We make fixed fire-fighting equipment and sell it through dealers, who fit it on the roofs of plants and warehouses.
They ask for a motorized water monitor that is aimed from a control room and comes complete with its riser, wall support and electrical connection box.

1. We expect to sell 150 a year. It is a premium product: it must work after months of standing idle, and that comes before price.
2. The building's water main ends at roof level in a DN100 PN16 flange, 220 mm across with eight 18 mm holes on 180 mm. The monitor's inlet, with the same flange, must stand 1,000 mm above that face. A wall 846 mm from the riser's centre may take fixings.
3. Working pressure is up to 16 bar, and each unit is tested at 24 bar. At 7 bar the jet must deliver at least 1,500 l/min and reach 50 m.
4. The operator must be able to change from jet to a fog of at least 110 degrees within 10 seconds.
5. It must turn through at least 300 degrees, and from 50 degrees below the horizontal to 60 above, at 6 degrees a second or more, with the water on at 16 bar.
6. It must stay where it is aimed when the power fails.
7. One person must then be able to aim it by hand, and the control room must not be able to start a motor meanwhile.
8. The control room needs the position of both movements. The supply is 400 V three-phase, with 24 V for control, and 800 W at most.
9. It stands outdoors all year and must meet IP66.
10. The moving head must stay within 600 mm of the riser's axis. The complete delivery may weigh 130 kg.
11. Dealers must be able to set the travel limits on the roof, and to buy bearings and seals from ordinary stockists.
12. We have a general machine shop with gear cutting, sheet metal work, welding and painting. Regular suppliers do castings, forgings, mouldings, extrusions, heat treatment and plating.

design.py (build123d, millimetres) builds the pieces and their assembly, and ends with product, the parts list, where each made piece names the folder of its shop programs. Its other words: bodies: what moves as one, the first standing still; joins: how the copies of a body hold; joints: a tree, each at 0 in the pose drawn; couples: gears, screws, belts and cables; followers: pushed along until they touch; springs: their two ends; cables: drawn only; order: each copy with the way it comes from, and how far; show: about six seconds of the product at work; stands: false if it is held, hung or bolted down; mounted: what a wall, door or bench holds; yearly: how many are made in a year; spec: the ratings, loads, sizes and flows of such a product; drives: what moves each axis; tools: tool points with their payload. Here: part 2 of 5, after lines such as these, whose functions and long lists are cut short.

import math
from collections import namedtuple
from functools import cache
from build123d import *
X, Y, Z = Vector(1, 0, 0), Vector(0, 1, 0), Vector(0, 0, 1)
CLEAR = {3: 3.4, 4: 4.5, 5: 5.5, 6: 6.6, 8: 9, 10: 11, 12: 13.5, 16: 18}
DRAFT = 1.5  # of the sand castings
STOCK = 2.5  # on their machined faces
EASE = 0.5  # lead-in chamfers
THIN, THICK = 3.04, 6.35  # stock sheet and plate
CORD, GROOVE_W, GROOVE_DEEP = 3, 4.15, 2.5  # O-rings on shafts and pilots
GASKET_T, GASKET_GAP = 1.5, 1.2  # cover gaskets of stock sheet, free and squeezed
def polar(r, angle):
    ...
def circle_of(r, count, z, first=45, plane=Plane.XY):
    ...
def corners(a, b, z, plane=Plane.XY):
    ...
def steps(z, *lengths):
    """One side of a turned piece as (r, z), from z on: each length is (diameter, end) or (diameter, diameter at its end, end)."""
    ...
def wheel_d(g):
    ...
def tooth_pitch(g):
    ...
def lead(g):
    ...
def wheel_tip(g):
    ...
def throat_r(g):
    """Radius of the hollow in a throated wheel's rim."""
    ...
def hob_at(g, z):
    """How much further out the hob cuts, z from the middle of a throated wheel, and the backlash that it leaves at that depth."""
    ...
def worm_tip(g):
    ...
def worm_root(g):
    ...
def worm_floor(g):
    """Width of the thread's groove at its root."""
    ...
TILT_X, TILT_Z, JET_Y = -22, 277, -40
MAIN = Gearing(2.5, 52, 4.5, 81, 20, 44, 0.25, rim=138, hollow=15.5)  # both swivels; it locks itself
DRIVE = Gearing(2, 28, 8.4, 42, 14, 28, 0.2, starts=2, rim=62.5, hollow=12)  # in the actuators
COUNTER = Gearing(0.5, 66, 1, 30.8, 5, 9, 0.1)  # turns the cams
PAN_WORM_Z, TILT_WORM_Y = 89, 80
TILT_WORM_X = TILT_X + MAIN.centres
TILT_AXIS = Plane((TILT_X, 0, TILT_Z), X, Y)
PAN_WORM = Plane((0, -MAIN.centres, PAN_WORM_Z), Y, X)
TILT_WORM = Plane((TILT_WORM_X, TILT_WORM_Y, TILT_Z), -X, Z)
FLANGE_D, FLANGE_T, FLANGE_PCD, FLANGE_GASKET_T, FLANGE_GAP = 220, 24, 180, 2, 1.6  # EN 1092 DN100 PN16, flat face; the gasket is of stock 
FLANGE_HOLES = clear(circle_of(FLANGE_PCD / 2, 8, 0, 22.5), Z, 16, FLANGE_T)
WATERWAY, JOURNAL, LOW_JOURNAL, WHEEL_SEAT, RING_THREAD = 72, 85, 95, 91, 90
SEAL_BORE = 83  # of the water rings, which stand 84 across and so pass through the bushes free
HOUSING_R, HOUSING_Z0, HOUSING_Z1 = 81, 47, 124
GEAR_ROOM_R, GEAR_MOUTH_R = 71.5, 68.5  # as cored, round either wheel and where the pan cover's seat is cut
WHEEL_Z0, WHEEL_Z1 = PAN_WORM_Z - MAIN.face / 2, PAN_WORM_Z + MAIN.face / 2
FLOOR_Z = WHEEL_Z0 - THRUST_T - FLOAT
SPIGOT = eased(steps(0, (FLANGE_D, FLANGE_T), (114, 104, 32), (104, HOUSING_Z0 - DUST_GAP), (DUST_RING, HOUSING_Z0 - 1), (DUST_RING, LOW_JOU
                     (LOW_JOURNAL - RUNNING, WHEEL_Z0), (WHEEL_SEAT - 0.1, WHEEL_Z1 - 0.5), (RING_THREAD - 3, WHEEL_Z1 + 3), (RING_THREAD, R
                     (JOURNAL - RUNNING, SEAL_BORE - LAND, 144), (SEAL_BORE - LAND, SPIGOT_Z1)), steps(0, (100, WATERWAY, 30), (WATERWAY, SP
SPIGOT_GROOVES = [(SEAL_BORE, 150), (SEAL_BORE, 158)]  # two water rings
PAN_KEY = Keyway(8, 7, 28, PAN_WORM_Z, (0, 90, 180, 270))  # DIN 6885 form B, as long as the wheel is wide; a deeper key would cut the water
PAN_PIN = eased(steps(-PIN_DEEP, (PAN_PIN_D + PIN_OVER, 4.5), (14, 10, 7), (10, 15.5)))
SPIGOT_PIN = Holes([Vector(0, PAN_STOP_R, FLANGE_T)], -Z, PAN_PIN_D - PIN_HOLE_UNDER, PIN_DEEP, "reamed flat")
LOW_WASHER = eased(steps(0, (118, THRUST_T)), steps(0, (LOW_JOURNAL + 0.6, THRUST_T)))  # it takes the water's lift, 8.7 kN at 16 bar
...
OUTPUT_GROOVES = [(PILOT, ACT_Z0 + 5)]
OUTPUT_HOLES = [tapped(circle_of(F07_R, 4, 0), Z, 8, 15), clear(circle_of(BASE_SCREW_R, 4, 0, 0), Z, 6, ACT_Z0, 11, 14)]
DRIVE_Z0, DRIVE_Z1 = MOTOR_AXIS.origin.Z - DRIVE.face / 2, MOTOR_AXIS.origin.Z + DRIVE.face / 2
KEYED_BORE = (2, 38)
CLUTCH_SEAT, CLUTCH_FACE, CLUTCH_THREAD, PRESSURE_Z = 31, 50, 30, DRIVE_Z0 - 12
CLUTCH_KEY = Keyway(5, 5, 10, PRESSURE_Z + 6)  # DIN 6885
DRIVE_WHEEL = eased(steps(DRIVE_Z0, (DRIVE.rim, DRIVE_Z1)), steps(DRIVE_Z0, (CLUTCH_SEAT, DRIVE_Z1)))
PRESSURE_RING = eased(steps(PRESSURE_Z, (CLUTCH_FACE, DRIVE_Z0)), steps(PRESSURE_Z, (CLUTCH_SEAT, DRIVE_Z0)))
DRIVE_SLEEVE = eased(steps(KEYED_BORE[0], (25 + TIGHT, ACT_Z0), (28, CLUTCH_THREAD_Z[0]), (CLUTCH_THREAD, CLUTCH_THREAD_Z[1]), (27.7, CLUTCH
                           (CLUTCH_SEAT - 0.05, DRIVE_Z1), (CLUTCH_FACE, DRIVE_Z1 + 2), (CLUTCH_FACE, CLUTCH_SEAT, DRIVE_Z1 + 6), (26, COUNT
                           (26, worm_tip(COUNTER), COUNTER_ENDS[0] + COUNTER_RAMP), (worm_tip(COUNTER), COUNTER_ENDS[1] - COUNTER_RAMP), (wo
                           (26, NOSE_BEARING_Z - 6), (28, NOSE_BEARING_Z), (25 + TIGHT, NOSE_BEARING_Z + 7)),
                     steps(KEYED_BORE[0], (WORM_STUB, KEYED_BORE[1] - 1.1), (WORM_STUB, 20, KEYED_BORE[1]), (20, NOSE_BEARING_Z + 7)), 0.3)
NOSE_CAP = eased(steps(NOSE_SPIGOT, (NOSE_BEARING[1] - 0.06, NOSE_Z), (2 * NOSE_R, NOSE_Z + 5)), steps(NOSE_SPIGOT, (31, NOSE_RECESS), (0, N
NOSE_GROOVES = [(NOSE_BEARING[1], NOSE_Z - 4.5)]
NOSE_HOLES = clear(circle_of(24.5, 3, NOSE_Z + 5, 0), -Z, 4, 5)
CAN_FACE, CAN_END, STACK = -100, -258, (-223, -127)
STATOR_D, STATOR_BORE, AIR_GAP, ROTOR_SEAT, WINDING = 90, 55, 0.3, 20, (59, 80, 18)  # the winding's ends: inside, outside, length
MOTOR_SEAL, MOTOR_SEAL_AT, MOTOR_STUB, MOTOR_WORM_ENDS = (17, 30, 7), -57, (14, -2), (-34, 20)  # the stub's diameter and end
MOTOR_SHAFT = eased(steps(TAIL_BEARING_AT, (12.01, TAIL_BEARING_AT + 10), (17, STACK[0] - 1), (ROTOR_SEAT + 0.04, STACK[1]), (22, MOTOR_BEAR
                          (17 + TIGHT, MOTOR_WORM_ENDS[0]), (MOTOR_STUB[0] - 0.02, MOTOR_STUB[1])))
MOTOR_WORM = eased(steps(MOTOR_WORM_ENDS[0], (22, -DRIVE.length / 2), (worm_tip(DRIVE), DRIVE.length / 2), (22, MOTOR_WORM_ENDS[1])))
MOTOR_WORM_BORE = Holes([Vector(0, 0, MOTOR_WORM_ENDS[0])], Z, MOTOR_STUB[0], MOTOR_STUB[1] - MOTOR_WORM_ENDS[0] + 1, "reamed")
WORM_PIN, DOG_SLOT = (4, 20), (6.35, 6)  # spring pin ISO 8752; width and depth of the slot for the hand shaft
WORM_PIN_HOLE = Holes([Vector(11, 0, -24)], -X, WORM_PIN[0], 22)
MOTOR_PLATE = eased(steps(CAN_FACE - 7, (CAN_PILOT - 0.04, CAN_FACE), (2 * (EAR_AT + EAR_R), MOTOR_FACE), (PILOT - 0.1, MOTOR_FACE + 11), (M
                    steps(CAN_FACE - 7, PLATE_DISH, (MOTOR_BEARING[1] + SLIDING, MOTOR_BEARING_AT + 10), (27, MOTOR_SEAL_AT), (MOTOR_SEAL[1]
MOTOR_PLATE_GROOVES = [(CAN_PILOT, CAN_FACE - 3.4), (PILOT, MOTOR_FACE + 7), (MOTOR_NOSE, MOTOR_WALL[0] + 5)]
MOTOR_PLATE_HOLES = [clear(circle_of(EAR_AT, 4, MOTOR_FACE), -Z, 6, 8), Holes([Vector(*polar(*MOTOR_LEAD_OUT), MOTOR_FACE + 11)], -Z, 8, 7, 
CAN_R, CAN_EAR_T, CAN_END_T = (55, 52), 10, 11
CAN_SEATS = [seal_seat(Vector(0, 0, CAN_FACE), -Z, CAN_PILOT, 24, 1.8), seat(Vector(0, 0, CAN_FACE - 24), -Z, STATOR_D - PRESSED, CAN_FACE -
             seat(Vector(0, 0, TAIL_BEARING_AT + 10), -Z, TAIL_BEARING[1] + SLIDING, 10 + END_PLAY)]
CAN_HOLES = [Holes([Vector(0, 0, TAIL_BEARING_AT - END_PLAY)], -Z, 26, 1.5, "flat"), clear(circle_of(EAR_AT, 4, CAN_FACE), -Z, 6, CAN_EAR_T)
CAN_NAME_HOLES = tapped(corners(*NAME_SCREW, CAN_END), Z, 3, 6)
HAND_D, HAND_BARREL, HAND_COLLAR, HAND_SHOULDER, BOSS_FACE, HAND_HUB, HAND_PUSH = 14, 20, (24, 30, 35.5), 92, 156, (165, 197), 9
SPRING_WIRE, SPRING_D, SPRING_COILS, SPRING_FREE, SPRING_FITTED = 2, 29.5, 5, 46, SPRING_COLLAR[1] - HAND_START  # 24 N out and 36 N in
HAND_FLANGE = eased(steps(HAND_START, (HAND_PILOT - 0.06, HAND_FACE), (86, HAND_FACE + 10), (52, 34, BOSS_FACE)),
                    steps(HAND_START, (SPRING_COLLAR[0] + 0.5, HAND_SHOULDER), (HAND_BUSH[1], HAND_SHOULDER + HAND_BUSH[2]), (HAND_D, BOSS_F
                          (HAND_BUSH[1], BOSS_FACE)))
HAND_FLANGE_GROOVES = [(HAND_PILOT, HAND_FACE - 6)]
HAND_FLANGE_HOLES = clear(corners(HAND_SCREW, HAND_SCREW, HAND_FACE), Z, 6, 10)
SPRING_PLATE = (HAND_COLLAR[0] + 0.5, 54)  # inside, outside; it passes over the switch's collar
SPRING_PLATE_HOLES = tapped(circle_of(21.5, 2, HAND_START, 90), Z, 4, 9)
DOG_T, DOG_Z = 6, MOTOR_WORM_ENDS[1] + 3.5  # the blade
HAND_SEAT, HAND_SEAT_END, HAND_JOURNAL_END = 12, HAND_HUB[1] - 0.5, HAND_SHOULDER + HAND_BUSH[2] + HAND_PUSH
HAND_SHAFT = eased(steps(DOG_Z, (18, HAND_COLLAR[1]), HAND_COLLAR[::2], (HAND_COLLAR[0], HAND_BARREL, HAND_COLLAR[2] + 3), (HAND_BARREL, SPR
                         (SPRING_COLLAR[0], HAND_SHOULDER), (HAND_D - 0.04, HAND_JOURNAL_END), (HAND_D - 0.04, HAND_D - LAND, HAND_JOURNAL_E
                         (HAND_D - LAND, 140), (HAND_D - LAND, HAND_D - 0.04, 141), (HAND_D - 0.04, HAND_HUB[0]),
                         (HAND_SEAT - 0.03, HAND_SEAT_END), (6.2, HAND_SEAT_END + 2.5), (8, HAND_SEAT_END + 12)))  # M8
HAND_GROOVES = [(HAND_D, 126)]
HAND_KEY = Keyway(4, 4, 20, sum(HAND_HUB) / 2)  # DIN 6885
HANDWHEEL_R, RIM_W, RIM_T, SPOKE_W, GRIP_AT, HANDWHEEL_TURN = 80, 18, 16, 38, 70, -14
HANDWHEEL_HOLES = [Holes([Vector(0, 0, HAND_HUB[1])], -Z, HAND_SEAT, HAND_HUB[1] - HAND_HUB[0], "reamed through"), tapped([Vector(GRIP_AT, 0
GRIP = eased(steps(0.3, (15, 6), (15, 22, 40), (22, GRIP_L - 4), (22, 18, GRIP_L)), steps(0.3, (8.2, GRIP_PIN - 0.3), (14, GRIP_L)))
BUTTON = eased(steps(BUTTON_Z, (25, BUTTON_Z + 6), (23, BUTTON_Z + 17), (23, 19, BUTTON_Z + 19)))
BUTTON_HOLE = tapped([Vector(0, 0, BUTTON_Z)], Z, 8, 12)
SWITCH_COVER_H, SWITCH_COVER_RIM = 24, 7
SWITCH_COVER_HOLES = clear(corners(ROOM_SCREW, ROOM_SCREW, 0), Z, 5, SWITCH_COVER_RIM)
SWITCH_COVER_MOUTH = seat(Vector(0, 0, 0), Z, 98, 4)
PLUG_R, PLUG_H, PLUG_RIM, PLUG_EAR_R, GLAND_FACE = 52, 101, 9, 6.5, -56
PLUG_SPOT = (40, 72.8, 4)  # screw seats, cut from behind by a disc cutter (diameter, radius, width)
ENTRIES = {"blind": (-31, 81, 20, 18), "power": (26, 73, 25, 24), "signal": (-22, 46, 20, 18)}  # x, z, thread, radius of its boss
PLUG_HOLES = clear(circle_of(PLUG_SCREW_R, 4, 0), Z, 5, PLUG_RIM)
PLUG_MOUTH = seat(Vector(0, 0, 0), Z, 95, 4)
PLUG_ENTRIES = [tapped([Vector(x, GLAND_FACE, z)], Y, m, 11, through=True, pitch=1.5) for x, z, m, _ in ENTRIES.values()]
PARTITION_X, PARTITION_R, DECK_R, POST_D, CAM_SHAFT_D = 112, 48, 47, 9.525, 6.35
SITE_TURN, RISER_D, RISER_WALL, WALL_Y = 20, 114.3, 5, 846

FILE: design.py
WALL_PLATE, WALL_BOLT, STRUT_PLATE, STRUT_BOLT = 220, 78, (125, 120), 48
BOX, BOX_WALL, BOX_TOP, BOX_X, LID_T, LID_SCREW = (400, 400, 150), 1.5, -434, 7, 14, 178
BOX_RAIL, BOX_RAILS_Z = (300, 40), (-490, -780)
BOX_BACK = -RISER_D / 2 - THICK
# Each of the monitor's cables has a strip of its own and two glands, in and out (x, thread); the earth screw stands between 400 V and 24 V
BOX_WAYS = {"pan power": (-150, 25), "elevation power": (-80, 25), "pan signal": (20, 20), "elevation signal": (85, 20), "nozzle": (150, 16)}
BOX_ROWS, BOX_STRIP_Y, BOX_STRIP_Z, BOX_EARTH_X = (100, 45), -60, BOX_WALL + 8, -30  # glands from the monitor and from the panel
# The lock switch sits in the box's left side, clear of the hanging cables: its neck's thread and length, and its width and depth inside
LOCK, LOCK_NECK, LOCK_BODY = Plane((-BOX[0] / 2, 125, 75), Y, -X), (22, 8), (46, 44)
BOX_TAB, LID_COLLAR, TAG, TAG_Y = (60, 40, 45, 8), (22, 2), (110, 22, 1.52), 175  # x, z, length, width; diameter, height; the name tag


# ================================================================ features
def spin(section, plane=Plane.XY, mode=Mode.ADD):
    """Revolves a section of (r, z) about the plane's z."""
    with BuildSketch(Plane(plane.origin, plane.x_dir, -plane.y_dir)) as sketch:
        Polygon(*section, align=None)
    revolve(sketch.sketch, Axis(plane.origin, plane.z_dir), mode=mode)


def rod(r, z0, z1, plane=Plane.XY, mode=Mode.ADD):
    spin([(0, z0), (r, z0), (r, z1), (0, z1)], plane, mode)


def blend(r, radius, plane):
    """The cast fillet round a tube where it stands on the plane."""
    with BuildSketch(Plane(plane.origin, plane.x_dir, -plane.y_dir)) as sketch:
        Polygon((0, 0), (r + radius, 0), (r, radius), (0, radius), align=None)
        with Locations((r + radius, radius)):
            Circle(radius, mode=Mode.SUBTRACT)
    revolve(sketch.sketch, Axis(plane.origin, plane.z_dir))


def groove_section(d, z):
    return [(d / 2 - GROOVE_DEEP, z - GROOVE_W / 2), (d / 2 + 1, z - GROOVE_W / 2), (d / 2 + 1, z + GROOVE_W / 2), (d / 2 - GROOVE_DEEP, z + GROOVE_W / 2)]


def grooves(places):
    for d, z in places:
        spin(groove_section(d, z), mode=Mode.SUBTRACT)


def face_groove(size, plane):
    inside, width, depth = size
    spin(steps(0, (inside, depth)) + steps(0, (inside + 2 * width, depth))[::-1], plane, Mode.SUBTRACT)


def tap_drill(holes):
    return round(holes.d - holes.pitch + 0.001, 1) if holes.d > 2.5 else holes.d - holes.pitch


def hole_section(h):
    r, tip = h.d / 2, math.tan(math.radians(20))
    if h.kind == "seat":
        return [(r + EASE, 0), (r, EASE), (r, h.depth), (0, h.depth)]
    if h.kind == "seal":
        return [(h.head / 2, 0), (r, h.sink), (r, h.depth), (0, h.depth)]
    if h.kind == "tapped":
        core = tap_drill(h) / 2
        return [(r, 0), (r, h.thread), (core, h.thread), (core, h.depth), (0, h.depth + core * tip)]
    if h.kind == "reamed":
        return [(r, 0), (r, h.depth), (r - 0.1, h.depth), (r - 0.1, h.depth + 1), (0, h.depth + 1 + (r - 0.1) * tip)]
    if h.kind == "reamed flat":
        return [(r, 0), (r, h.depth - EASE), (r - 0.25, h.depth - EASE), (r - 0.25, h.depth), (0, h.depth)]
    mouth = [(h.head / 2, 0), (h.head / 2, h.sink), (r, h.sink)] if h.head else [(r, 0)]
    return mouth + [(r, h.depth), (0, h.depth)]


def bore(*sets):
    """Takes the holes out of the piece."""
    for h in sets:
        face = Face(Wire.make_polygon([(r, 0, z) for r, z in [(0, 0)] + hole_section(h)]))
        tool = Solid.revolve(face, 360, Axis.Z)
        add([tool.moved(Plane(p, z_dir=h.along).location) for p in h.points], mode=Mode.SUBTRACT)


def trim(point, out, pull, half, stock=0.0):
    """Cuts off what stands beyond a face. With stock, the cast allowance stays: a roof whose ridge is the parting through the point."""
    fall = half * math.tan(math.radians(DRAFT)) if stock else 0
    ridge = [(0, stock + fall)] if stock else []
    with BuildSketch(Plane(point, pull, pull.cross(out))) as sketch:
        Polygon((-half, stock), *ridge, (half, stock), (half, 14), (-half, 14), align=None)
    extrude(sketch.sketch, half, both=True, mode=Mode.SUBTRACT)


def hull(*discs):
    """The outline round discs (x, y, r), given anticlockwise."""
    links = []
    for (x0, y0, r0), (x1, y1, r1) in zip(discs, discs[1:] + discs[:1]):
        links.append(math.degrees(math.atan2(y1 - y0, x1 - x0) - math.acos((r0 - r1) / math.hypot(x1 - x0, y1 - y0))))
    edges = []
    for k, (x, y, r) in enumerate(discs):
        start, turn, after = links[k - 1], (links[k] - links[k - 1]) % 360, discs[(k + 1) % len(discs)]
        arc = [Vector(x, y) + Vector(*polar(r, start + turn * f)) for f in (0, 0.5, 1)]
        edges += [Edge.make_three_point_arc(*arc)] if r else []
        edges.append(Edge.make_line(arc[2], Vector(after[:2]) + Vector(*polar(after[2], links[k]))))
    return Face(Wire(edges))


def keyway(key, d):
    """The seats for parallel keys, the first on the +x side of a shaft."""
    for turn in reversed(key.turns):
        with BuildSketch(Plane((*polar(key_floor(key, d), turn), key.middle), Z, (*polar(1, turn), 0))) as sketch:
            SlotOverall(key.length, key.width)
        extrude(sketch.sketch, key.height, mode=Mode.SUBTRACT)


def key_floor(key, d):
    return d / 2 - {4: 2.5, 5: 3, 8: 4}[key.width]


def key_top(key, d):
    return key_floor(key, d) + key.height + 0.3


def key_slot(key, d, z0, z1, plane=Plane.XY):
    """The broached slots for them in a hub."""
    with BuildSketch(plane.offset(z0)) as sketch, PolarLocations(0, len(key.turns)):
        Rectangle(key_top(key, d), key.width, align=(Align.MIN, Align.CENTER))
    extrude(sketch.sketch, z1 - z0, mode=Mode.SUBTRACT)


def tooth_outline(g, z, turn):
    """Involute teeth of 20 degrees, one of them on +x."""
    r = wheel_d(g) / 2
    angle = math.atan(math.tan(math.radians(20)) / math.cos(math.radians(g.helix)))
    base, root, tip = r * math.cos(angle), r - 1.25 * g.module, r + g.module

    def half(at):
        roll = math.acos(min(base / at, 1))
        return math.degrees(math.pi / 2 / g.teeth - g.backlash / 2 / r + math.tan(angle) - angle - math.tan(roll) + roll)

    edges = []
    for k in range(g.teeth):
        middle = turn + 360 * k / g.teeth
        up, down = ([Vector(*polar(at, middle + side * half(at)), z) for at in (root, r, tip)] for side in (-1, 1))
        edges += [Edge.make_three_point_arc(*up), Edge.make_line(up[2], down[2]), Edge.make_three_point_arc(*down[::-1]),
                  Edge.make_line(down[0], Vector(*polar(root, middle + 360 / g.teeth - half(root)), z))]
    return Wire(edges)


def toothless(section, g):
    """The section with the wheel's rim taken back under its roots."""
    return [(min(r, wheel_d(g) / 2 - 2 * g.module), z) for r, z in section if abs(r - wheel_tip(g) / 2) > 0.01]


def teeth(g, middle):
    """Adds a disc with right-handed teeth."""
    twist = math.degrees(g.face * math.tan(math.radians(g.helix)) / wheel_d(g))
    add(Solid.make_loft([tooth_outline(g, middle + side * g.face / 2, side * twist) for side in (-1, 1)], ruled=True))


def gap_outline(g, z):
    """The gap that the hob rolls out, z from the middle of a throated wheel; the slight twist that it gives the flanks is left out"""
    (rise, backlash), wheel_r, slope = hob_at(g, min(abs(z), g.hollow / 2)), wheel_d(g) / 2, math.tan(math.radians(20))
    root, crest = 1.25 * g.module - rise, wheel_r - g.rim / 2
    flank = []  # radius and angle, from the root up
    for depth in (root + (crest - root) * k / 4 for k in range(5)):
        touch, half = depth / slope, tooth_pitch(g) / 4 + backlash / 2 - (depth + rise) * slope
        flank.append((math.hypot(wheel_r - depth, touch), math.atan2(touch, wheel_r - depth) - (touch - half) / wheel_r))
    turn = z * math.tan(math.radians(g.helix)) / wheel_r
    left, right = ([Vector(*polar(r, math.degrees(turn + side * angle)), z) for r, angle in [(wheel_r - root, flank[0][1]), *flank]] for side in (-1, 1))
    return Wire([Edge.make_spline(left[1:]), Edge.make_line(left[-1], right[-1]), Edge.make_spline(right[:0:-1]),
                 *Wire.make_polygon([right[1], right[0], left[0], left[1]], close=False).edges()])


def throated_teeth(g, middle):
    """Hollows a wheel's rim round its worm and cuts the right-handed gaps, which run out straight beyond the hollow; a tooth stays on +x."""
    hollow = Solid.make_loft([gap_outline(g, k * g.hollow / 4) for k in range(-2, 3)])
    ends = [Solid.make_loft([gap_outline(g, side * width / 2) for width in (g.hollow, g.face + 1)]) for side in (-1, 1)]
    with Locations((0, 0, middle)):
        Torus(g.centres, throat_r(g), mode=Mode.SUBTRACT)
        with PolarLocations(0, g.teeth, 180 / g.teeth):
            add(hollow.fuse(*ends), mode=Mode.SUBTRACT)


def worm_thread(g, middle=0):
    """Cuts a right-handed worm thread; a groove lies on +x at its middle."""
    r0, r1 = worm_root(g) / 2, worm_tip(g) / 2 + 0.2 * g.module
    w0, w1 = worm_floor(g) / 2, worm_floor(g) / 2 + (r1 - r0) * math.tan(math.radians(20))
    section = Wire.make_polygon([(r0, 0, -w0), (r1, 0, -w1), (r1, 0, w1), (r0, 0, w0)])
    turn = Solid.sweep(Face(section), Wire([Edge.make_helix(lead(g), lead(g), r0)]), is_frenet=True)
    count = math.ceil((g.length / 2 + w1) / lead(g))
    for k in range(-count, count):
        for start in range(g.starts):
            add(turn.moved(Pos(0, 0, middle + k * lead(g)) * Rot(0, 0, 360 * start / g.starts)), mode=Mode.SUBTRACT, clean=False)


def circlip_groove(plane):
    rod(CIRCLIP_D / 2, CIRCLIP_END - CIRCLIP_SLOT, CIRCLIP_END, plane, Mode.SUBTRACT)


def eared(r, at, ear_r, plane):
    """A round flange, drawn out to four ears."""
    return plane.location * hull(*[disc for angle in (45, 135, 225, 315) for disc in ((0, 0, r), (*polar(at, angle), ear_r))])


def ribbed(r, at, ear_r, plane):
    """A round tube with four ribs for screws."""
    with BuildSketch(plane) as sketch:
        Circle(r)
        for angle in (45, 135):
            SlotCenterToCenter(2 * at, 2 * ear_r, rotation=angle)
        fillet([v for v in sketch.vertices() if abs(math.hypot(v.X, v.Y) - r) < 0.01 and abs(v.X * v.Y) > 1], 7)
    return sketch.sketch


def parted_square(half, corner, plane, pull=X):
    """A rounded square whose sides lean in from a parting across its middle; pull is the plane's X or Y."""
    lean = half - half * math.tan(math.radians(DRAFT))
    with BuildSketch(plane) as sketch:
        Polygon((0, half), (-half, lean), (-half, -lean), (0, -half), (half, -lean), (half, lean), align=None, rotation=0 if pull == X else 90)
        fillet([v for v in sketch.vertices() if abs(v.X * v.Y) > 1], corner)
    return sketch.sketch


def row_section(x, y0, y1, z0, z1, corner):
    with BuildSketch(Plane((x, (y0 + y1) / 2, (z0 + z1) / 2), Y, X)) as sketch:
        RectangleRounded(y1 - y0, z1 - z0, corner)
    return sketch.sketch


def turned(section, groove_places=(), *holes):
    with BuildPart() as piece:
        spin(section)
        grooves(groove_places)
        bore(*holes)
    return piece.part


# ================================================================ pan swivel
def make_inlet_spigot():
    with BuildPart() as spigot:
        spin(SPIGOT)
        grooves(SPIGOT_GROOVES)
        keyway(PAN_KEY, WHEEL_SEAT)
        bore(FLANGE_HOLES, SPIGOT_PIN)
    return spigot.part


def make_flange_gasket():
    with BuildPart() as gasket:
        with BuildSketch():
            Circle(FLANGE_D / 2)
            Circle(RISER_D / 2 + 1, mode=Mode.SUBTRACT)
            with Locations(*FLANGE_HOLES.points):
                Circle(FLANGE_HOLES.d / 2, mode=Mode.SUBTRACT)
        extrude(amount=FLANGE_GASKET_T)
    return gasket.part


def make_lower_thrust_washer():
    return turned(LOW_WASHER)


def make_thrust_washer():
    return turned(THRUST_WASHER)


def make_pan_stop_pin():
    return turned(PAN_PIN)


def make_pan_wheel():
    with BuildPart() as wheel:
        spin(PAN_WHEEL)
        throated_teeth(MAIN, PAN_WORM_Z)
        key_slot(PAN_KEY, WHEEL_SEAT, WHEEL_Z0, WHEEL_Z1)
    return wheel.part


def make_retaining_ring():
    return turned(RING, (), RING_LOCKS)


@cache
def pan_housing_outside():
    """As cast, parted at the worm's axis."""
    parting, up, down = Plane.XY.offset(PAN_WORM_Z), HOUSING_Z1 + STOCK - PAN_WORM_Z, PAN_WORM_Z - HOUSING_Z0 + STOCK
    with BuildPart() as body:
        lean = math.tan(math.radians(DRAFT))
        spin([(0, -down), (HOUSING_R - down * lean, -down), (HOUSING_R, 0), (HOUSING_R - up * lean, up), (0, up)], parting)
        for x0, x1 in CHEEKS:
            for side, reach in ((Z, up), (-Z, down)):
                with BuildSketch(Plane(((x0 + x1) / 2, (FRAME_Y - 41) / 2, PAN_WORM_Z), X, side)):
                    RectangleRounded(x1 - x0 + 2, -39 - FRAME_Y, 4)
                extrude(amount=reach, taper=DRAFT)
        for x, y in COVER_SCREWS[2:]:
            with BuildSketch(parting):
                SlotCenterPoint((x * 0.8, y * 0.8), (x, y), 2 * LUG_R + 1)
            extrude(amount=up, taper=DRAFT)
        spin([(0, CAP_FACE - STOCK - 1), (WORM_TUBE_R, CAP_FACE - STOCK), (WORM_TUBE_R, CHEEKS[1][0] + 5), (0, CHEEKS[1][0] + 5)], PAN_WORM)
        for x, side in ((CHEEKS[0][1], X), (CHEEKS[1][0], -X)):
            blend(WORM_TUBE_R, 3.5, Plane(PAN_WORM.offset(x).origin, Y, side))
    return body.part


def worm_window(plane):
    """Where a worm's tube opens into its wheel's room."""
    with Locations(plane):
        Box(24, 28, 2 * WORM_BEARING_AT, align=(Align.MIN, Align.CENTER, Align.CENTER))


@cache
def pan_housing_core():
    top, neck, wall = HOUSING_Z1 + 30, HOUSING_Z1 - HOUSING_SEATS[1].depth, LOW_JOURNAL / 2 - STOCK
    with BuildPart() as core:
        spin([(0, HOUSING_Z0 - 28), (wall - 2, HOUSING_Z0 - 28), (wall, HOUSING_Z0 - STOCK), (wall, FLOOR_Z + STOCK), (58, FLOOR_Z + STOCK), (61, FLOOR_Z - 4),
              (GEAR_ROOM_R - 3, FLOOR_Z - 4), (GEAR_ROOM_R, FLOOR_Z - 1), (GEAR_ROOM_R, neck), (GEAR_MOUTH_R, neck + 2), (GEAR_MOUTH_R, HOUSING_Z1 + STOCK),
              (GEAR_MOUTH_R - 2, top), (0, top)])
        spin([(0, CAP_FACE - 26), (12, CAP_FACE - 25), (12, -WORM_SEAT_END + 3), (16.5, -WORM_SEAT_END + 4), (16.5, ADAPTER_FACE + 30), (0, ADAPTER_FACE + 31)], PAN_WORM)
        worm_window(PAN_WORM)
    return core.part


def make_pan_housing():
    with BuildPart() as housing:
        add(pan_housing_outside())
        add(pan_housing_core(), mode=Mode.SUBTRACT)
        trim(Vector(0, 0, HOUSING_Z1), Z, X, 120)
        trim(Vector(0, 0, HOUSING_Z0), -Z, X, 120)
        rod(62, FLOOR_Z, FLOOR_Z + 4, mode=Mode.SUBTRACT)
        with Locations((ADAPTER_FACE + 10, FACED_TO, PAN_WORM_Z), (CAP_FACE - 10, FACED_TO, PAN_WORM_Z)):
            Box(20, 70, 100, align=(Align.CENTER, Align.MAX, Align.CENTER), mode=Mode.SUBTRACT)
        bore(*HOUSING_SEATS, HOUSING_LIP, HOUSING_WORM_SEAT, HOUSING_TOP_HOLES, HOUSING_STUDS, HOUSING_CAP_HOLE, HOUSING_PIN, HOUSING_DRAIN, HOUSING_NIPPLE, CHEEK_HOLE)
        circlip_groove(PAN_WORM)
    return housing.part


def pan_cover_outline():
    (x0, x1, front), (direction, depth, r) = COVER_FRONT, COVER_SCALLOP
    with BuildSketch() as plan:
        add(hull(*[disc for x, y in COVER_SCREWS[2:] for disc in ((0, 0, COVER_R), (x, y, LUG_R + 1))]))
        with Locations(((x0 + x1) / 2, front / 2)):
            RectangleRounded(x1 - x0, -front, 9)
        fillet([v for v in plan.vertices() if abs(math.hypot(v.X, v.Y) - COVER_R) < 0.01 and v.Y < -1], 10)
        with Locations(polar(COVER_R - depth + r, direction)):
            Circle(r, mode=Mode.SUBTRACT)
    return plan.sketch


def make_pan_cover():
    with BuildPart() as cover:
        extrude(pan_cover_outline().moved(Pos(0, 0, HOUSING_Z1)), COVER_Z1 - HOUSING_Z1)
        chamfer(cover.faces().sort_by(Axis.Z)[-1].edges(), 2)
        rod(COVER_PILOT / 2 - 0.04, COVER_Z0, HOUSING_Z1)
        bore(COVER_SEAT, COVER_HOLES, COVER_FOOT_HOLES)
    return cover.part


def make_worm():
    with BuildPart() as worm:
        spin(WORM)
        keyway(WORM_KEY, WORM_STUB)
        worm_thread(MAIN)
    return worm.part


def make_worm_cap():
    return turned(WORM_CAP)


def adapter_foot():
    return hull((0, -STUD_R, ADAPTER_OVAL[1]), (0, 0, ADAPTER_OVAL[0]), (0, STUD_R, ADAPTER_OVAL[1]), (0, 0, ADAPTER_OVAL[0]))


def make_pan_adapter():
    with BuildPart() as adapter:
        spin(PAN_ADAPTER)
        with BuildSketch(Plane.XY.offset(ADAPTER_FACE)):
            Circle(F07_R + 10)
            add(adapter_foot(), mode=Mode.SUBTRACT)
        extrude(amount=ADAPTER_FOOT - ADAPTER_FACE, mode=Mode.SUBTRACT)
        bore(ADAPTER_STUD_HOLES, ADAPTER_F07)
    return adapter.part


# ================================================================ column and elevation swivel
def column_plan(z, r):
    """Round, with a flat on either side that gives it draft toward the parting."""
    return hull((0, 0, r), (TILT_X, r + 0.9, 0), (0, 0, r), (TILT_X, -r - 0.9, 0)).moved(Pos(0, 0, z))


@cache
def column_outside():
    """As cast."""
    with BuildPart() as head:
        loft([row_section(*row, 9) for row in HEAD_ROWS], ruled=True)
        fillet(head.faces().sort_by(Axis.X)[-1].edges(), 6)
    with BuildPart() as worm_tube:
        extrude(hull((TILT_WORM_X, TILT_WORM_Y, 29), (TILT_X, TILT_WORM_Y, 32)).moved(Pos(0, 0, WORM_FOOT_Z - 5)), PAD_Z - WORM_FOOT_Z, dir=Z)
        trim(Vector(TILT_X, TILT_WORM_Y, WORM_FOOT_Z + 1), -Z, X, 115, 0.5)
    with BuildPart() as body:
        loft([column_plan(*row) for row in COLUMN_ROWS], ruled=True)
        trim(Vector(TILT_X, 0, COVER_Z1), -Z, X, 102, 2)
        spin([(0, BARREL_FACE - 6), (BARREL_R, BARREL_FACE - 6), (BARREL_R, 44), (CASE_R - 3, 51), (CASE_R, 55), (CASE_R, CASE_FACE + 8), (0, CASE_FACE + 8)], TILT_AXIS)
        add([head.part, worm_tube.part])
        for rows in (PAD_ROWS, PAD_WEB):
            loft([row_section(*row, 1.4) for row in rows], ruled=True)
        trim(TILT_AXIS.from_local_coords((0, 0, BARREL_FACE)), -Y, X, BARREL_R + 1, 2)
        trim(TILT_AXIS.from_local_coords((0, 0, CASE_FACE)), Y, X, 143, 1.5)
        with BuildSketch(Plane((FRONT_BOSS[0], 0, FRONT_BOSS[1]), Y, X)):
            RectangleRounded(*FRONT_BOSS[2:], 5)
        extrude(amount=14, taper=-8)
    return body.part

@cache
def column_water_core():
    w, mouth = COLUMN_WALL, SEAL_BORE / 2 - STOCK
    with BuildPart() as core:
        spin([(0, COVER_Z1 - 40), (mouth, COVER_Z1 - 38), (mouth, 168), (COLUMN_R - w, 180), (COLUMN_R - w, TILT_Z - 20), (0, TILT_Z - 20)])
        rod(BARREL_R - w, -45, WATER_Y[1] - 1, TILT_AXIS)
        loft([row_section(x - w * (x > 60), y0 + w, WATER_Y[1], z0 + w + 3, z1 - w, 8) for x, y0, _, z0, z1 in HEAD_ROWS[1:]], ruled=True)
        rod(BARREL_R - 3, -70, WATER_Y[0], TILT_AXIS, Mode.SUBTRACT)
        rib = hull((*polar(TILT_STOP_R - 8, TILT_STOP_ANGLE), 13), (*polar(TILT_STOP_R + 8, TILT_STOP_ANGLE), 17))  # round the stop pin
        extrude(TILT_AXIS.offset(CASE_FLOOR - TILT_PIN_DEEP - 6).location * rib, TILT_PIN_DEEP, dir=Y, mode=Mode.SUBTRACT)
        spin([(0, 34.5), (17, 34.5), (19.5, 30), (24, 30), (28, 52), (0, 52)], TILT_AXIS, Mode.SUBTRACT)  # the shaft's boss, with a lead-in for its O-ring
        spin([(0, BARREL_FACE - 40), (mouth, BARREL_FACE - 38), (mouth, WATER_Y[0] + 5), (0, WATER_Y[0] + 5)], TILT_AXIS)
    return core.part


@cache
def column_gear_core():
    floor, neck = CASE_FLOOR + STOCK, CASE_FACE - COLUMN_MOUTH.depth
    with BuildPart() as core:
        spin([(0, floor), (CASE_BOSS_R - 1, floor), (CASE_BOSS_R + 2, CASE_FLOOR - 1), (GEAR_ROOM_R - 3, CASE_FLOOR - 1), (GEAR_ROOM_R, CASE_FLOOR + 2),
              (GEAR_ROOM_R, neck), (CASE_MOUTH_R, neck + 2), (CASE_MOUTH_R, CASE_FACE + 50), (0, CASE_FACE + 53)], TILT_AXIS)
        rod(15.5, -WORM_SEAT_END + 3, PAD_Z - TILT_Z + 32, TILT_WORM)
        worm_window(TILT_WORM)
    return core.part


def make_column():
    with BuildPart() as column:
        add(column_outside())
        add([column_water_core(), column_gear_core()], mode=Mode.SUBTRACT)
        trim(Vector(0, 0, COVER_Z1), -Z, X, 100)
        trim(TILT_AXIS.from_local_coords((0, 0, BARREL_FACE)), -Y, X, BARREL_R + 1)
        trim(TILT_AXIS.from_local_coords((0, 0, CASE_FACE)), Y, X, 150)
        trim(Vector(TILT_WORM_X, TILT_WORM_Y, PAD_Z), Z, X, 100)
        rod(CASE_BOSS_R + 3, CASE_FLOOR, CASE_FLOOR + 4, TILT_AXIS, Mode.SUBTRACT)
        bore(*COLUMN_FOOT_SEATS, COLUMN_FOOT_HOLES, *COLUMN_BARREL_SEATS, *COLUMN_SHAFT_SEATS, COLUMN_MOUTH, COLUMN_PIN, COLUMN_COVER_HOLES,
             COLUMN_WORM_SEAT, COLUMN_WORM_RELIEF, COLUMN_PLUG_HOLE, COLUMN_STUDS, COLUMN_DRAIN)
        circlip_groove(TILT_WORM)
        face_groove(DUST_GROOVE, TILT_AXIS.offset(BARREL_FACE))
    return column.part


def adapter_plate_outline():
    with BuildSketch() as plan:
        RectangleRounded(PLATE_W, PLATE_W, 5)
    return plan.sketch


def make_adapter_plate():
    with BuildPart() as plate:
        extrude(adapter_plate_outline(), PLATE_T)
        bore(*PLATE_SEATS, *PLATE_HOLES, PLATE_EDGE_HOLES)
    return plate.part


def make_bearing_spacer():
    return turned(SPACER)


def make_gear_cover():
    return turned(GEAR_COVER, (), *GEAR_COVER_HOLES)


def make_trunnion():
    return turned(TRUNNION, TRUNNION_GROOVES)


def make_pivot_shaft():
    with BuildPart() as shaft:
        spin(SHAFT)
        grooves(SHAFT_GROOVES)
        for key in SHAFT_KEYS:
            keyway(key, SHAFT_SEAT)
    return shaft.part


def make_elevation_wheel():
    with BuildPart() as wheel:
        spin(TILT_WHEEL)
        throated_teeth(MAIN, TILT_WORM_Y)
        key_slot(SHAFT_KEYS[1], SHAFT_SEAT, *WHEEL_HUB)
        with BuildSketch(Plane.XY.offset(WHEEL_HUB[0])):
            SlotArc(Edge.make_circle(TILT_STOP_R, Plane.XY, *STOP_SLOT_ENDS), STOP_SLOT[0])
        extrude(amount=STOP_SLOT[1], dir=Z, mode=Mode.SUBTRACT)
        bore(TILT_WHEEL_HOLES)
    return wheel.part


# ================================================================ outlet arm
def pipe(r, further=0):
    with BuildPart() as tube:
        with BuildLine() as line:
            FilletPolyline(*ARM_LINE[:-1], (ARM_LINE[-1][0] - further, JET_Y), radius=ARM_BEND)
        with BuildSketch(Plane(line.line @ 0, Z, line.line % 0)):
            Circle(r)
        sweep(path=line.line)
    return tube.part


def square_flange(plane, pull):
    """As cast: the plane is its face, and it lies behind it."""
    way = plane.x_dir if pull == X else plane.y_dir
    with BuildPart() as flange:
        extrude(parted_square(SQUARE_W / 2, SQUARE_R, plane.offset(6), pull), -SQUARE_T - 12)
        trim(plane.origin, plane.z_dir, way, SQUARE_W / 2 + 1, 2)
        trim(plane.offset(-SQUARE_T).origin, -plane.z_dir, way, SQUARE_W / 2 + 1, 1.6)
    return flange.part


def spot_faces(plane, d, at, width):
    for p in circle_of(at, 4, 0, 45, plane):
        rod(d / 2, 0, width, Plane(p, z_dir=plane.z_dir), Mode.SUBTRACT)


@cache
def arm_outside():
    """As cast."""
    back = -OUTLET + SQUARE_T
    with BuildPart() as body:
        rod(HUB_R, HUB_FACE - 6, HUB_BACK + 6, HUB_AXIS)
        trim(Vector(0, HUB_FACE, 0), -Y, Z, HUB_R + 1, 2)
        trim(Vector(0, HUB_BACK, 0), Y, Z, HUB_R + 1, 2)
        add(pipe(ARM_R, -14))
        fillet(body.edges(Select.NEW), 6)
        add(square_flange(OUTLET_FACE, X))
        fillet(body.edges(Select.NEW), 3.5)
        with BuildSketch():  # a rib on either side
            Polygon((back - 2, JET_Y - SQUARE_W / 2 + 1), (back + RIB_L + 14, JET_Y - SQUARE_W / 2 - 1), (back + RIB_L - 6, JET_Y + 30), (back - 2, JET_Y + SQUARE_W / 2 - 1), align=None)
        extrude(amount=RIB_T / 2, both=True, taper=10)
        for side in (-1, 1):  # and one above and below
            with BuildSketch(Plane.XY.offset(side * 36)) as root:
                with Locations((back + RIB_L / 2 - 3, JET_Y - 1)):
                    Rectangle(RIB_L + 6, RIB_T + 3)
            with BuildSketch(Plane.XY.offset(side * (SQUARE_W / 2 - 2))) as crest:
                with Locations((back, JET_Y)):
                    Rectangle(10, RIB_T - 1)
            loft([root.sketch, crest.sketch], ruled=True)
    return body.part


@cache
def arm_core():
    with BuildPart() as core:
        add(pipe(ARM_R - ARM_WALL, 30))
        spin([(0, BOSS_END + STOCK), (24.4, BOSS_END + STOCK), (28, HUB_FACE + HUB_WALL), (37, HUB_FACE + HUB_WALL), (41, HUB_FACE + HUB_WALL + 4),
              (41, HUB_BACK - TRUNNION_DEEP - 10), (38, HUB_BACK - TRUNNION_DEEP - 6), (38, HUB_BACK + 40), (0, HUB_BACK + 42)], HUB_AXIS)
        with BuildSketch(HUB_AXIS.offset(HUB_BACK - TRUNNION_DEEP + SHOULDER_GAP[2])):
            Circle(SHOULDER_GAP[1])
            Rectangle(HUB_R, SHOULDER_GAP[0], align=(Align.MAX, Align.CENTER), mode=Mode.INTERSECT)
        extrude(amount=-12)
        spin([(0, HUB_FACE), (28, HUB_FACE), (28, HUB_FACE + HUB_WALL), (24.4, BOSS_END + STOCK), (0, BOSS_END + STOCK)], HUB_AXIS, Mode.SUBTRACT)
        rod(HUB_R, HUB_FACE, HUB_FACE + HUB_WALL, HUB_AXIS, Mode.SUBTRACT)
    return core.part


def make_arm():
    with BuildPart() as arm:
        add(arm_outside())
        add(arm_core(), mode=Mode.SUBTRACT)
        trim(Vector(0, HUB_FACE, 0), -Y, Z, HUB_R + 1)
        trim(Vector(0, HUB_BACK, 0), Y, Z, HUB_R + 1)
        trim(OUTLET_FACE.origin, -X, Z, SQUARE_W / 2 + 1)
        rod(25, BOSS_END, BOSS_END + 4, HUB_AXIS, Mode.SUBTRACT)
        spot_faces(Plane(OUTLET_FACE.offset(-SQUARE_T).origin, Z, X), SPOT_D, SPOT_AT, SPOT_W)
        bore(ARM_SEAT, ARM_SHAFT_SEAT, ARM_RECESS, ARM_TAB_HOLES, ARM_BOLT_HOLES)
        key_slot(SHAFT_KEYS[0], SHAFT_SEAT, HUB_FACE, BOSS_END, Plane((0, 0, 0), Z, Y))
    return arm.part


def make_hub_cap():
    return turned(HUB_CAP, HUB_CAP_GROOVES)


def make_lifting_tab():
    with BuildPart() as tab:
        with BuildSketch() as plan:
            Polygon(*TAB_OUTLINE, align=None)
            fillet(plan.vertices(), 3)
            with Locations((0, TAB_EYE[1])):
                Circle(TAB_EYE[0] / 2, mode=Mode.SUBTRACT)
            with Locations((-TAB_SCREW, TAB_SCREW), (TAB_SCREW, TAB_SCREW)):
                Circle(CLEAR[6] / 2, mode=Mode.SUBTRACT)
        extrude(amount=TAB_T)
    return tab.part


# ================================================================ nozzle
@cache
def nozzle_outside():
    """As cast, parted at y = 0."""
    r = NOZZLE_D / 2
    with BuildPart() as body:
        spin([(0, OUTLET + 8), (r + 1, OUTLET + 8), (r + 1, BARREL_START), (r + STOCK, BARREL_START + 4), (r + STOCK, NOZZLE_TIP + 2), (0, NOZZLE_TIP + 4)])
        add(square_flange(Plane((0, 0, OUTLET), X, -Z), Y))
        blend(r + 1, 6.5, Plane.XY.offset(OUTLET + SQUARE_T + 1.5))
        for z0, z1, height, half in (POST, UNDER_BOSS):
            top = height + STOCK if height > 0 else height
            with BuildSketch(Plane.XZ):
                with Locations((top / 2, (z0 + z1) / 2)):
                    RectangleRounded(abs(top), z1 - z0, 2)
            extrude(amount=half, both=True, taper=DRAFT)
            fillet(body.edges(Select.NEW), 2.5)
    return body.part


@cache
def nozzle_core():
    with BuildPart() as core:
        spin([(0, OUTLET - 37), (NOZZLE_BORE / 2, OUTLET - 35), (NOZZLE_BORE / 2, NOZZLE_TIP + 35), (0, NOZZLE_TIP + 37)])
    return core.part


def make_nozzle_body():
    with BuildPart() as body:
        add(nozzle_outside())
        add(nozzle_core(), mode=Mode.SUBTRACT)
        spin(NOZZLE_BARREL + NOZZLE_LIP[::-1] + [(0, NOZZLE_LIP[0][1]), (0, NOZZLE_TIP + 6), (50, NOZZLE_TIP + 6), (50, BARREL_START)], mode=Mode.SUBTRACT)
        grooves(NOZZLE_GROOVES)
        trim(Vector(0, 0, OUTLET), -Z, Y, SQUARE_W / 2 + 1)
        trim(Vector(POST[2], 0, (POST[0] + POST[1]) / 2), X, Y, 22)
        spot_faces(Plane.XY.offset(OUTLET + SQUARE_T), SPOT_D, SPOT_AT, SPOT_W)
        face_groove(FACE_GROOVE, Plane.XY.offset(OUTLET))
        bore(NOZZLE_SEAT, NOZZLE_BOLT_HOLES, NOZZLE_POST_HOLES)
    return body.part


def spider_windows():
    with BuildSketch() as windows:
        Circle(SPIDER_RIM)
        Circle(SPIDER_HUB, mode=Mode.SUBTRACT)
        with PolarLocations(0, SPIDER_WINDOWS):
            Rectangle(SPIDER_D, SPIDER_WEB, align=(Align.MIN, Align.CENTER), mode=Mode.SUBTRACT)
        fillet(windows.vertices(), SPIDER_CORNER)
    return windows.sketch


def make_spider():
    with BuildPart() as spider:
        spin(SPIDER)
        extrude(spider_windows(), SPIDER_T, mode=Mode.SUBTRACT)
    return spider.part


def make_stem():
    return turned(STEM)


def make_baffle():
    return turned(BAFFLE, (), BAFFLE_HOLE)


def make_pattern_sleeve():
    with BuildPart() as sleeve:
        spin(SLEEVE)
        with Locations((LUG_FLAT, 0, 380)):
            Box(10, 50, 29, align=(Align.MIN, Align.CENTER, Align.MIN), mode=Mode.SUBTRACT)
        bore(SLEEVE_HOLES)
    return sleeve.part


def sleeve_lug_outline():
    with BuildSketch(Plane.XZ) as side:
        Polygon(*LUG_OUTLINE, align=None)
        fillet([v for v in side.vertices() if v.X > ROD_X], 5)
        fillet([v for v in side.vertices() if (round(v.X, 1), round(v.Y, 1)) in LUG_OUTLINE[2::2]], 3.5)
    return side.sketch


def make_sleeve_lug():
    with BuildPart() as lug:
        extrude(sleeve_lug_outline(), LUG_W / 2, both=True)
        bore(*LUG_HOLES)
    return lug.part


def make_bumper():
    with BuildPart() as bumper:
        spin(BUMPER)
        with BuildPart(mode=Mode.PRIVATE) as flute:
            with BuildSketch(Plane.XY.offset(BUMPER_START - 1)):
                with Locations((66.5, 0)):
                    Circle(10)
            with BuildSketch(Plane.XY.offset(BUMPER_PARTING - 3)):
                with Locations((68, 0)):
                    Circle(10)
            loft()
        with PolarLocations(0, FLUTES, 180 / FLUTES):
            add(flute.part, mode=Mode.SUBTRACT)
        with BuildSketch(Plane.XY.offset(SLEEVE_END)):
            with PolarLocations(55.3, FOG_TEETH):
                Rectangle(4.4, 6.2)
        extrude(amount=5, taper=12)
    return bumper.part


# ================================================================ valve actuator
@cache
def actuator_outside():
    """As cast, parted at y = 0."""
    with BuildPart() as body:
        spin([(0, ACT_Z0 - 4), (ACT_R, ACT_Z0 - 2), (ACT_R, 128), (ACT_R - 3, 133), (NOSE_R, 149), (NOSE_R, NOSE_Z + 2), (0, NOSE_Z + 3)])
        extrude(parted_square(ROOM_HALF, ROOM_CORNER, ROOM.offset(2)), ROOM_FACE + 4)
        trim(ROOM.offset(ROOM_FACE).origin, X, Y, ROOM_HALF + 1, 2)
        spin([(0, -84), (48, -84), (ACT_R, -62), (ACT_R, 2), (0, 4)], NECK)
        fillet(body.edges(Select.NEW), 4)
        with BuildSketch(Plane.XY.offset(NECK.origin.Z - 22)):  # bosses for the plug cover's screws
            for x, y in ((p.X, p.Y) for p in ACT_NECK[0].points):
                add(hull((x, y, PLUG_EAR_R), (x, 0, PLUG_EAR_R + 1.5)))
        extrude(amount=24, dir=Z)
        extrude(ribbed(MOTOR_TUBE_R + 1.5, EAR_AT, EAR_R + 2, MOTOR_AXIS.reverse()), -MOTOR_FACE + STOCK, taper=DRAFT)
        spin([(0, 0), (HAND_TUBE_R + 1, 0), (HAND_TUBE_R - 1.4, HAND_FACE + STOCK), (0, HAND_FACE + STOCK)], MOTOR_AXIS)
        with BuildSketch(NAME_PAD):
            with Locations((0, -9)):
                RectangleRounded(66, 84, 4)
        extrude(amount=-20, taper=-14)
        spin([(0, 1.5), (9.5, 1.5), (11.5, -14), (0, -14)], FILL_BOSS)
        spin([(0, 0), (7, 0), (9, -8), (0, -8)], EARTH_BOSS)
    return body.part


def room_inside(x0, x1):
    with BuildSketch(ROOM.offset(x0)) as sketch:
        RectangleRounded(-2 * MOTOR_WALL[1], 2 * (ROOM_HALF - ACT_WALL), ROOM_CORNER - 5)
    extrude(sketch.sketch, x1 - x0)


@cache
def actuator_gear_core():
    inner, hand, motor, nose = ACT_R - ACT_WALL, HAND_PILOT / 2 - STOCK, PILOT / 2 - STOCK, ROOM_WALL[0] - DRIVE.centres - 0.5
    with BuildPart() as core:
        spin([(0, ACT_Z0 - 32), (PILOT / 2 - STOCK, ACT_Z0 - 30), (PILOT / 2 - STOCK, ACT_Z0 + 11), (inner, ACT_Z0 + 16), (inner, 127), (24, 142), (16, 142),
              (16, NOSE_Z + 25), (0, NOSE_Z + 26)])
        room_inside(8, ROOM_WALL[0])
        spin([(0, MOTOR_FACE - 30), (motor - 2, MOTOR_FACE - 30), (motor, MOTOR_FACE - STOCK), (motor, MOTOR_WALL[0] - STOCK), (nose, MOTOR_WALL[0] - STOCK), (nose, 0),
              (HAND_TUBE_R - 7, 0), (HAND_TUBE_R - 7, HAND_FACE - 24), (hand, HAND_FACE - 18), (hand, HAND_FACE + STOCK), (hand - 2, HAND_FACE + 28), (0, HAND_FACE + 28)], MOTOR_AXIS)
        with Locations(ROOM.offset(ROOM_WALL[0])):
            Box(2 * ROOM_HALF, 2 * ROOM_HALF, 30, align=(Align.CENTER, Align.CENTER, Align.MIN), mode=Mode.SUBTRACT)
        for p in ACT_BASE[1].points:  # bosses behind the tapped holes
            rod(6.5, -5, 20, Plane(p), Mode.SUBTRACT)
    return core.part


@cache
def actuator_room_core():
    top, pilot = NECK.origin.Z, CAM_PILOT / 2 - STOCK
    with BuildPart() as core:
        room_inside(ROOM_WALL[1], ROOM_FACE + 6)
        rod(ACT_R - ACT_WALL - 3, -90, 6, NECK)
        rod(MOTOR_NOSE / 2 + 5, MOTOR_WALL[0], MOTOR_WALL[1] + 6, MOTOR_AXIS, Mode.SUBTRACT)
        rod(12, -5, STOCK, HAND_SWITCH, Mode.SUBTRACT)
        boss = hull((0, 0, CAM_PILOT / 2 + 5), (-20, 20, 38))
        extrude(CAM_AXIS.offset(ROOM_WALL[0]).location * boss, CAM_BOSS_FACE - ROOM_WALL[0], dir=X, mode=Mode.SUBTRACT)
        spin([(0, ROOM_WALL[0]), (pilot, ROOM_WALL[0]), (pilot, CAM_BOSS_FACE - 6), (pilot + 4, CAM_BOSS_FACE), (0, CAM_BOSS_FACE)], CAM_AXIS)  # with a lead-in for the O-ring
        for p in ACT_NECK[1].points:
            outward = (p - NECK.origin).normalized() * 14
            extrude(hull((p.X, p.Y, INNER_RIB[0]), (p.X + outward.X, p.Y, INNER_RIB[1])).moved(Pos(0, 0, top - 16)), 30, dir=Z, mode=Mode.SUBTRACT)
        for holes, (tip, root) in zip(ACT_ROOM, (CORNER_BOSS, INNER_RIB)):
            for u, v, _ in map(ROOM.to_local_coords, holes.points):
                extrude(ROOM.offset(ROOM_FACE - 18).location * hull((u, v, tip), (u * 1.3, v * 1.3, root)), 30, dir=X, mode=Mode.SUBTRACT)
    return core.part


def make_actuator_housing():
    with BuildPart() as housing:
        add(actuator_outside())
        add([actuator_gear_core(), actuator_room_core()], mode=Mode.SUBTRACT)
        trim(Vector(0, 0, ACT_Z0), -Z, Y, ACT_R + 1)
        trim(Vector(0, 0, NOSE_Z), Z, Y, NOSE_R + 1)
        trim(NECK.origin, Z, Y, ACT_R + 1)
        trim(ROOM.offset(ROOM_FACE).origin, X, Y, ROOM_HALF + 1)
        trim(MOTOR_AXIS.offset(MOTOR_FACE).origin, -Y, Z, ACT_R)
        trim(MOTOR_AXIS.offset(HAND_FACE).origin, Y, Z, ACT_R)
        bore(*ACT_BASE, *ACT_NOSE, *ACT_NECK, *ACT_MOTOR, *ACT_MOTOR_WALL, *ACT_HAND, *ACT_ROOM, *ACT_ROOM_WALL, *ACT_FILL, ACT_EARTH)
    return housing.part


def make_output_flange():
    return turned(OUTPUT_FLANGE, OUTPUT_GROOVES, *OUTPUT_HOLES)


def make_drive_sleeve():
    with BuildPart() as sleeve:
        spin(DRIVE_SLEEVE)
        key_slot(WORM_KEY, WORM_STUB, *KEYED_BORE)
        keyway(CLUTCH_KEY, CLUTCH_SEAT)
        worm_thread(COUNTER, CAM_AXIS.origin.Z)
    return sleeve.part


def make_drive_wheel():
    with BuildPart() as wheel:
        spin(DRIVE_WHEEL)
        throated_teeth(DRIVE, MOTOR_AXIS.origin.Z)
    return wheel.part


def make_pressure_ring():
    with BuildPart() as body:
        spin(PRESSURE_RING)
        key_slot(CLUTCH_KEY, CLUTCH_SEAT, PRESSURE_Z, DRIVE_Z0)
    return body.part


def make_nose_cap():
    return turned(NOSE_CAP, NOSE_GROOVES, NOSE_HOLES)

def make_motor_worm():
    with BuildPart() as worm:
        spin(MOTOR_WORM)
        bore(MOTOR_WORM_BORE, WORM_PIN_HOLE)
        with Locations((0, 0, MOTOR_WORM_ENDS[1])):
            Box(30, *DOG_SLOT, align=(Align.CENTER, Align.CENTER, Align.MAX), mode=Mode.SUBTRACT)
        worm_thread(DRIVE)
    return worm.part


def make_motor_shaft():
    return turned(MOTOR_SHAFT, (), WORM_PIN_HOLE)


def motor_plate_outline():
    return eared(CAN_R[0], EAR_AT, EAR_R - 0.6, Plane.XY)


def make_motor_plate():
    with BuildPart() as plate:
        spin(MOTOR_PLATE)
        grooves(MOTOR_PLATE_GROOVES)
        with BuildSketch(Plane.XY.offset(CAN_FACE)):
            Circle(EAR_AT + 2 * EAR_R)
            add(motor_plate_outline(), mode=Mode.SUBTRACT)
        extrude(amount=MOTOR_FACE - CAN_FACE, mode=Mode.SUBTRACT)
        bore(*MOTOR_PLATE_HOLES)
    return plate.part


@cache
def motor_can_outside():
    """As cast, parted at its mouth."""
    mouth = CAN_FACE + STOCK
    with BuildPart() as can:
        spin([(0, mouth), (CAN_R[0] + 0.2, mouth), (CAN_R[1], CAN_END), (0, CAN_END)])
        fillet(can.edges().filter_by(GeomType.CIRCLE).sort_by(Axis.Z)[0], 5)
        extrude(eared(CAN_R[0] + 1.5, EAR_AT, EAR_R + 0.5, Plane.XY.offset(mouth).reverse()), CAN_EAR_T + STOCK, taper=2 * DRAFT)
    return can.part


def motor_can_core():
    r, mouth, floor, boss = STATOR_D / 2, CAN_FACE + STOCK, CAN_END + CAN_END_T, TAIL_BEARING[1] / 2
    return turned([(0, mouth + 70), (r - 3, mouth + 70), (r + 1.2, mouth), (r + 1.2, CAN_FACE - 20), (r - 2, CAN_FACE - 23), (r - 2, floor + 3), (r - 5, floor),
                   (boss + 6, floor), (boss + 5, TAIL_BEARING_AT + 10), (boss - 3, TAIL_BEARING_AT + 10), (boss - 4, TAIL_BEARING_AT + 1), (0, TAIL_BEARING_AT + 1)])


def make_motor_can():
    with BuildPart() as can:
        add(motor_can_outside())
        add(motor_can_core(), mode=Mode.SUBTRACT)
        trim(Vector(0, 0, CAN_FACE), Z, X, 70)
        bore(*CAN_SEATS, *CAN_HOLES, CAN_NAME_HOLES)
    return can.part


def make_hand_flange():
    return turned(HAND_FLANGE, HAND_FLANGE_GROOVES, HAND_FLANGE_HOLES, SPRING_PLATE_HOLES)


def make_return_spring():
    """As fitted."""
    return turned(steps(0, (SPRING_D, SPRING_FITTED)) + steps(0, (SPRING_D - 2 * SPRING_WIRE, SPRING_FITTED))[::-1])


def make_spring_plate():
    with BuildPart() as plate:
        with BuildSketch():
            Circle(SPRING_PLATE[1] / 2)
            Circle(SPRING_PLATE[0] / 2, mode=Mode.SUBTRACT)
            with Locations(*[(p.X, p.Y) for p in SPRING_PLATE_HOLES.points]):
                Circle(CLEAR[4] / 2, mode=Mode.SUBTRACT)
        extrude(amount=THIN)
    return plate.part


def make_hand_shaft():
    with BuildPart() as shaft:
        spin(HAND_SHAFT)
        grooves(HAND_GROOVES)
        keyway(HAND_KEY, HAND_SEAT)
        with Locations(*[(0, side * (DOG_T / 2 + 5), DOG_Z) for side in (-1, 1)]):
            Box(20, 10, HAND_COLLAR[1] - DOG_Z, align=(Align.CENTER, Align.CENTER, Align.MIN), mode=Mode.SUBTRACT)
    return shaft.part


@cache
def handwheel_casting():
    """Parted at the middle of its rim."""
    middle, inner = HAND_HUB[1] - RIM_T / 2, HANDWHEEL_R - RIM_W
    with BuildPart() as wheel:
        with BuildSketch(Plane.XZ) as rim:
            Polygon((inner, middle), (inner + 1, middle - RIM_T / 2), (HANDWHEEL_R - 1, middle - RIM_T / 2), (HANDWHEEL_R, middle),
                    (HANDWHEEL_R - 1, middle + RIM_T / 2), (inner + 1, middle + RIM_T / 2), align=None)
            fillet([v for v in rim.vertices() if abs(v.Y - middle) > 1], 3.5)
        revolve(axis=Axis.Z)
        with BuildSketch(mode=Mode.PRIVATE) as windows:
            Circle(inner + 3)
            Rectangle(2 * HANDWHEEL_R, SPOKE_W, mode=Mode.SUBTRACT)
            fillet(windows.vertices(), 13)
        with BuildSketch(Plane.XY.offset(middle)):
            Circle(inner + 8)
            add(windows.sketch, mode=Mode.SUBTRACT)
        extrude(amount=4.5, both=True, taper=15)
        spin([(0, HAND_HUB[0] - 2), (14, HAND_HUB[0] - 2), (18, middle), (16.5, HAND_HUB[1] + 2), (0, HAND_HUB[1] + 2)])
    return wheel.part


def make_handwheel():
    with BuildPart() as wheel:
        add(handwheel_casting())
        trim(Vector(0, 0, HAND_HUB[0]), -Z, X, 25)
        trim(Vector(0, 0, HAND_HUB[1]), Z, X, 25)
        bore(*HANDWHEEL_HOLES)
        key_slot(HAND_KEY, HAND_SEAT, *HAND_HUB)
    return wheel.part


def make_crank_grip():
    return turned(GRIP)


def make_push_cap():
    return turned(BUTTON, (), BUTTON_HOLE)


@cache
def switch_cover_outside():
    """As cast, parted at its mouth."""
    with BuildPart() as cover:
        with BuildSketch(Plane.XY.offset(-2)):
            RectangleRounded(2 * ROOM_HALF + 1, 2 * ROOM_HALF + 1, ROOM_CORNER)
        extrude(amount=SWITCH_COVER_RIM + 2, taper=2 * DRAFT)
        with BuildSketch(Plane.XY.offset(SWITCH_COVER_RIM)):
            RectangleRounded(2 * ROOM_HALF - 2, 2 * ROOM_HALF - 2, ROOM_CORNER)
        extrude(amount=SWITCH_COVER_H - SWITCH_COVER_RIM, taper=14)
        fillet(cover.faces().sort_by(Axis.Z)[-1].edges(), 4)
        for p in SWITCH_COVER_HOLES.points:  # room for the screws' heads
            extrude(hull((p.X, p.Y, 5.5), (p.X * 1.4, p.Y * 1.4, 11)).moved(Pos(0, 0, SWITCH_COVER_RIM)), SWITCH_COVER_H, dir=Z, taper=-4, mode=Mode.SUBTRACT)
    return cover.part


def switch_cover_core():
    return turned([(0, -25), (DECK_R - 1.5, -25), (DECK_R + 0.2, -2), (DECK_R - 0.5, SWITCH_COVER_H - 8), (DECK_R - 3, SWITCH_COVER_H - 5), (0, SWITCH_COVER_H - 5)])


def make_switch_cover():
    with BuildPart() as cover:
        add(switch_cover_outside())
        add(switch_cover_core(), mode=Mode.SUBTRACT)
        trim(Vector(0, 0, 0), -Z, X, 70)
        bore(SWITCH_COVER_MOUTH, SWITCH_COVER_HOLES)
    return cover.part


def make_switch_gasket():
    with BuildPart() as gasket:
        with BuildSketch():
            RectangleRounded(2 * ROOM_HALF, 2 * ROOM_HALF, ROOM_CORNER)
            Circle(DECK_R + 2, mode=Mode.SUBTRACT)
            with Locations(*SWITCH_COVER_HOLES.points):
                Circle(CLEAR[5] / 2, mode=Mode.SUBTRACT)
        extrude(amount=GASKET_T)
    return gasket.part


def gland_boss(less):
    return Plane.XZ.location * hull(*[(x, z, r - less) for x, z, _, r in (ENTRIES[n] for n in ("power", "blind", "signal"))])


@cache
def plug_cover_outside():
    """As cast, parted at y = 0."""
    with BuildPart() as body:
        rod(PLUG_R, 0, PLUG_H + 0.5)
        fillet(body.edges().filter_by(GeomType.CIRCLE).sort_by(Axis.Z)[-1], 8)
        trim(Vector(0, 0, PLUG_H - 2), Z, Y, PLUG_R + 1, 0.6)
        with BuildPart() as flange:
            extrude(eared(ACT_R, PLUG_SCREW_R, PLUG_EAR_R, Plane.XY.offset(-5)), PLUG_RIM + 10)
            trim(Vector(0, 0, 0), -Z, Y, ACT_R + 1, 2)
            trim(Vector(0, 0, PLUG_RIM), Z, Y, ACT_R + 1, 0.8)
        extrude(gland_boss(-1.5), STOCK - GLAND_FACE, dir=-Y, taper=DRAFT)
    return body.part


@cache
def plug_cover_core():
    inner = PLUG_R - ACT_WALL
    with BuildPart() as core:
        spin([(0, -50), (inner - 8, -50), (inner, 4), (inner, PLUG_H - 8.5), (inner - 1.5, PLUG_H - 7), (0, PLUG_H - 7)])
        extrude(gland_boss(7), -GLAND_FACE - 11, dir=-Y)
    return core.part


def make_plug_cover():
    with BuildPart() as cover:
        add(plug_cover_outside())
        add(plug_cover_core(), mode=Mode.SUBTRACT)
        trim(Vector(0, 0, 0), -Z, Y, 70)
        trim(Vector(0, GLAND_FACE, 72), -Y, Z, 54)
        spot_faces(Plane.XY.offset(PLUG_RIM), *PLUG_SPOT)
        bore(PLUG_MOUTH, PLUG_HOLES, *PLUG_ENTRIES)
    return cover.part


def make_plug_gasket():
    with BuildPart() as gasket:
        with BuildSketch():
            add(eared(ACT_R, PLUG_SCREW_R, PLUG_EAR_R, Plane.XY))
            Circle(PLUG_R - 4, mode=Mode.SUBTRACT)
            with Locations(*PLUG_HOLES.points):
                Circle(CLEAR[5] / 2, mode=Mode.SUBTRACT)
        extrude(amount=GASKET_T)
    return gasket.part


def make_name_plate():
    with BuildPart() as plate:
        with BuildSketch():
            RectangleRounded(NAME_W, NAME_L, 3)
            with Locations(*corners(*NAME_SCREW, 0)):
                Circle(CLEAR[3] / 2, mode=Mode.SUBTRACT)
        extrude(amount=NAME_T)
    return plate.part
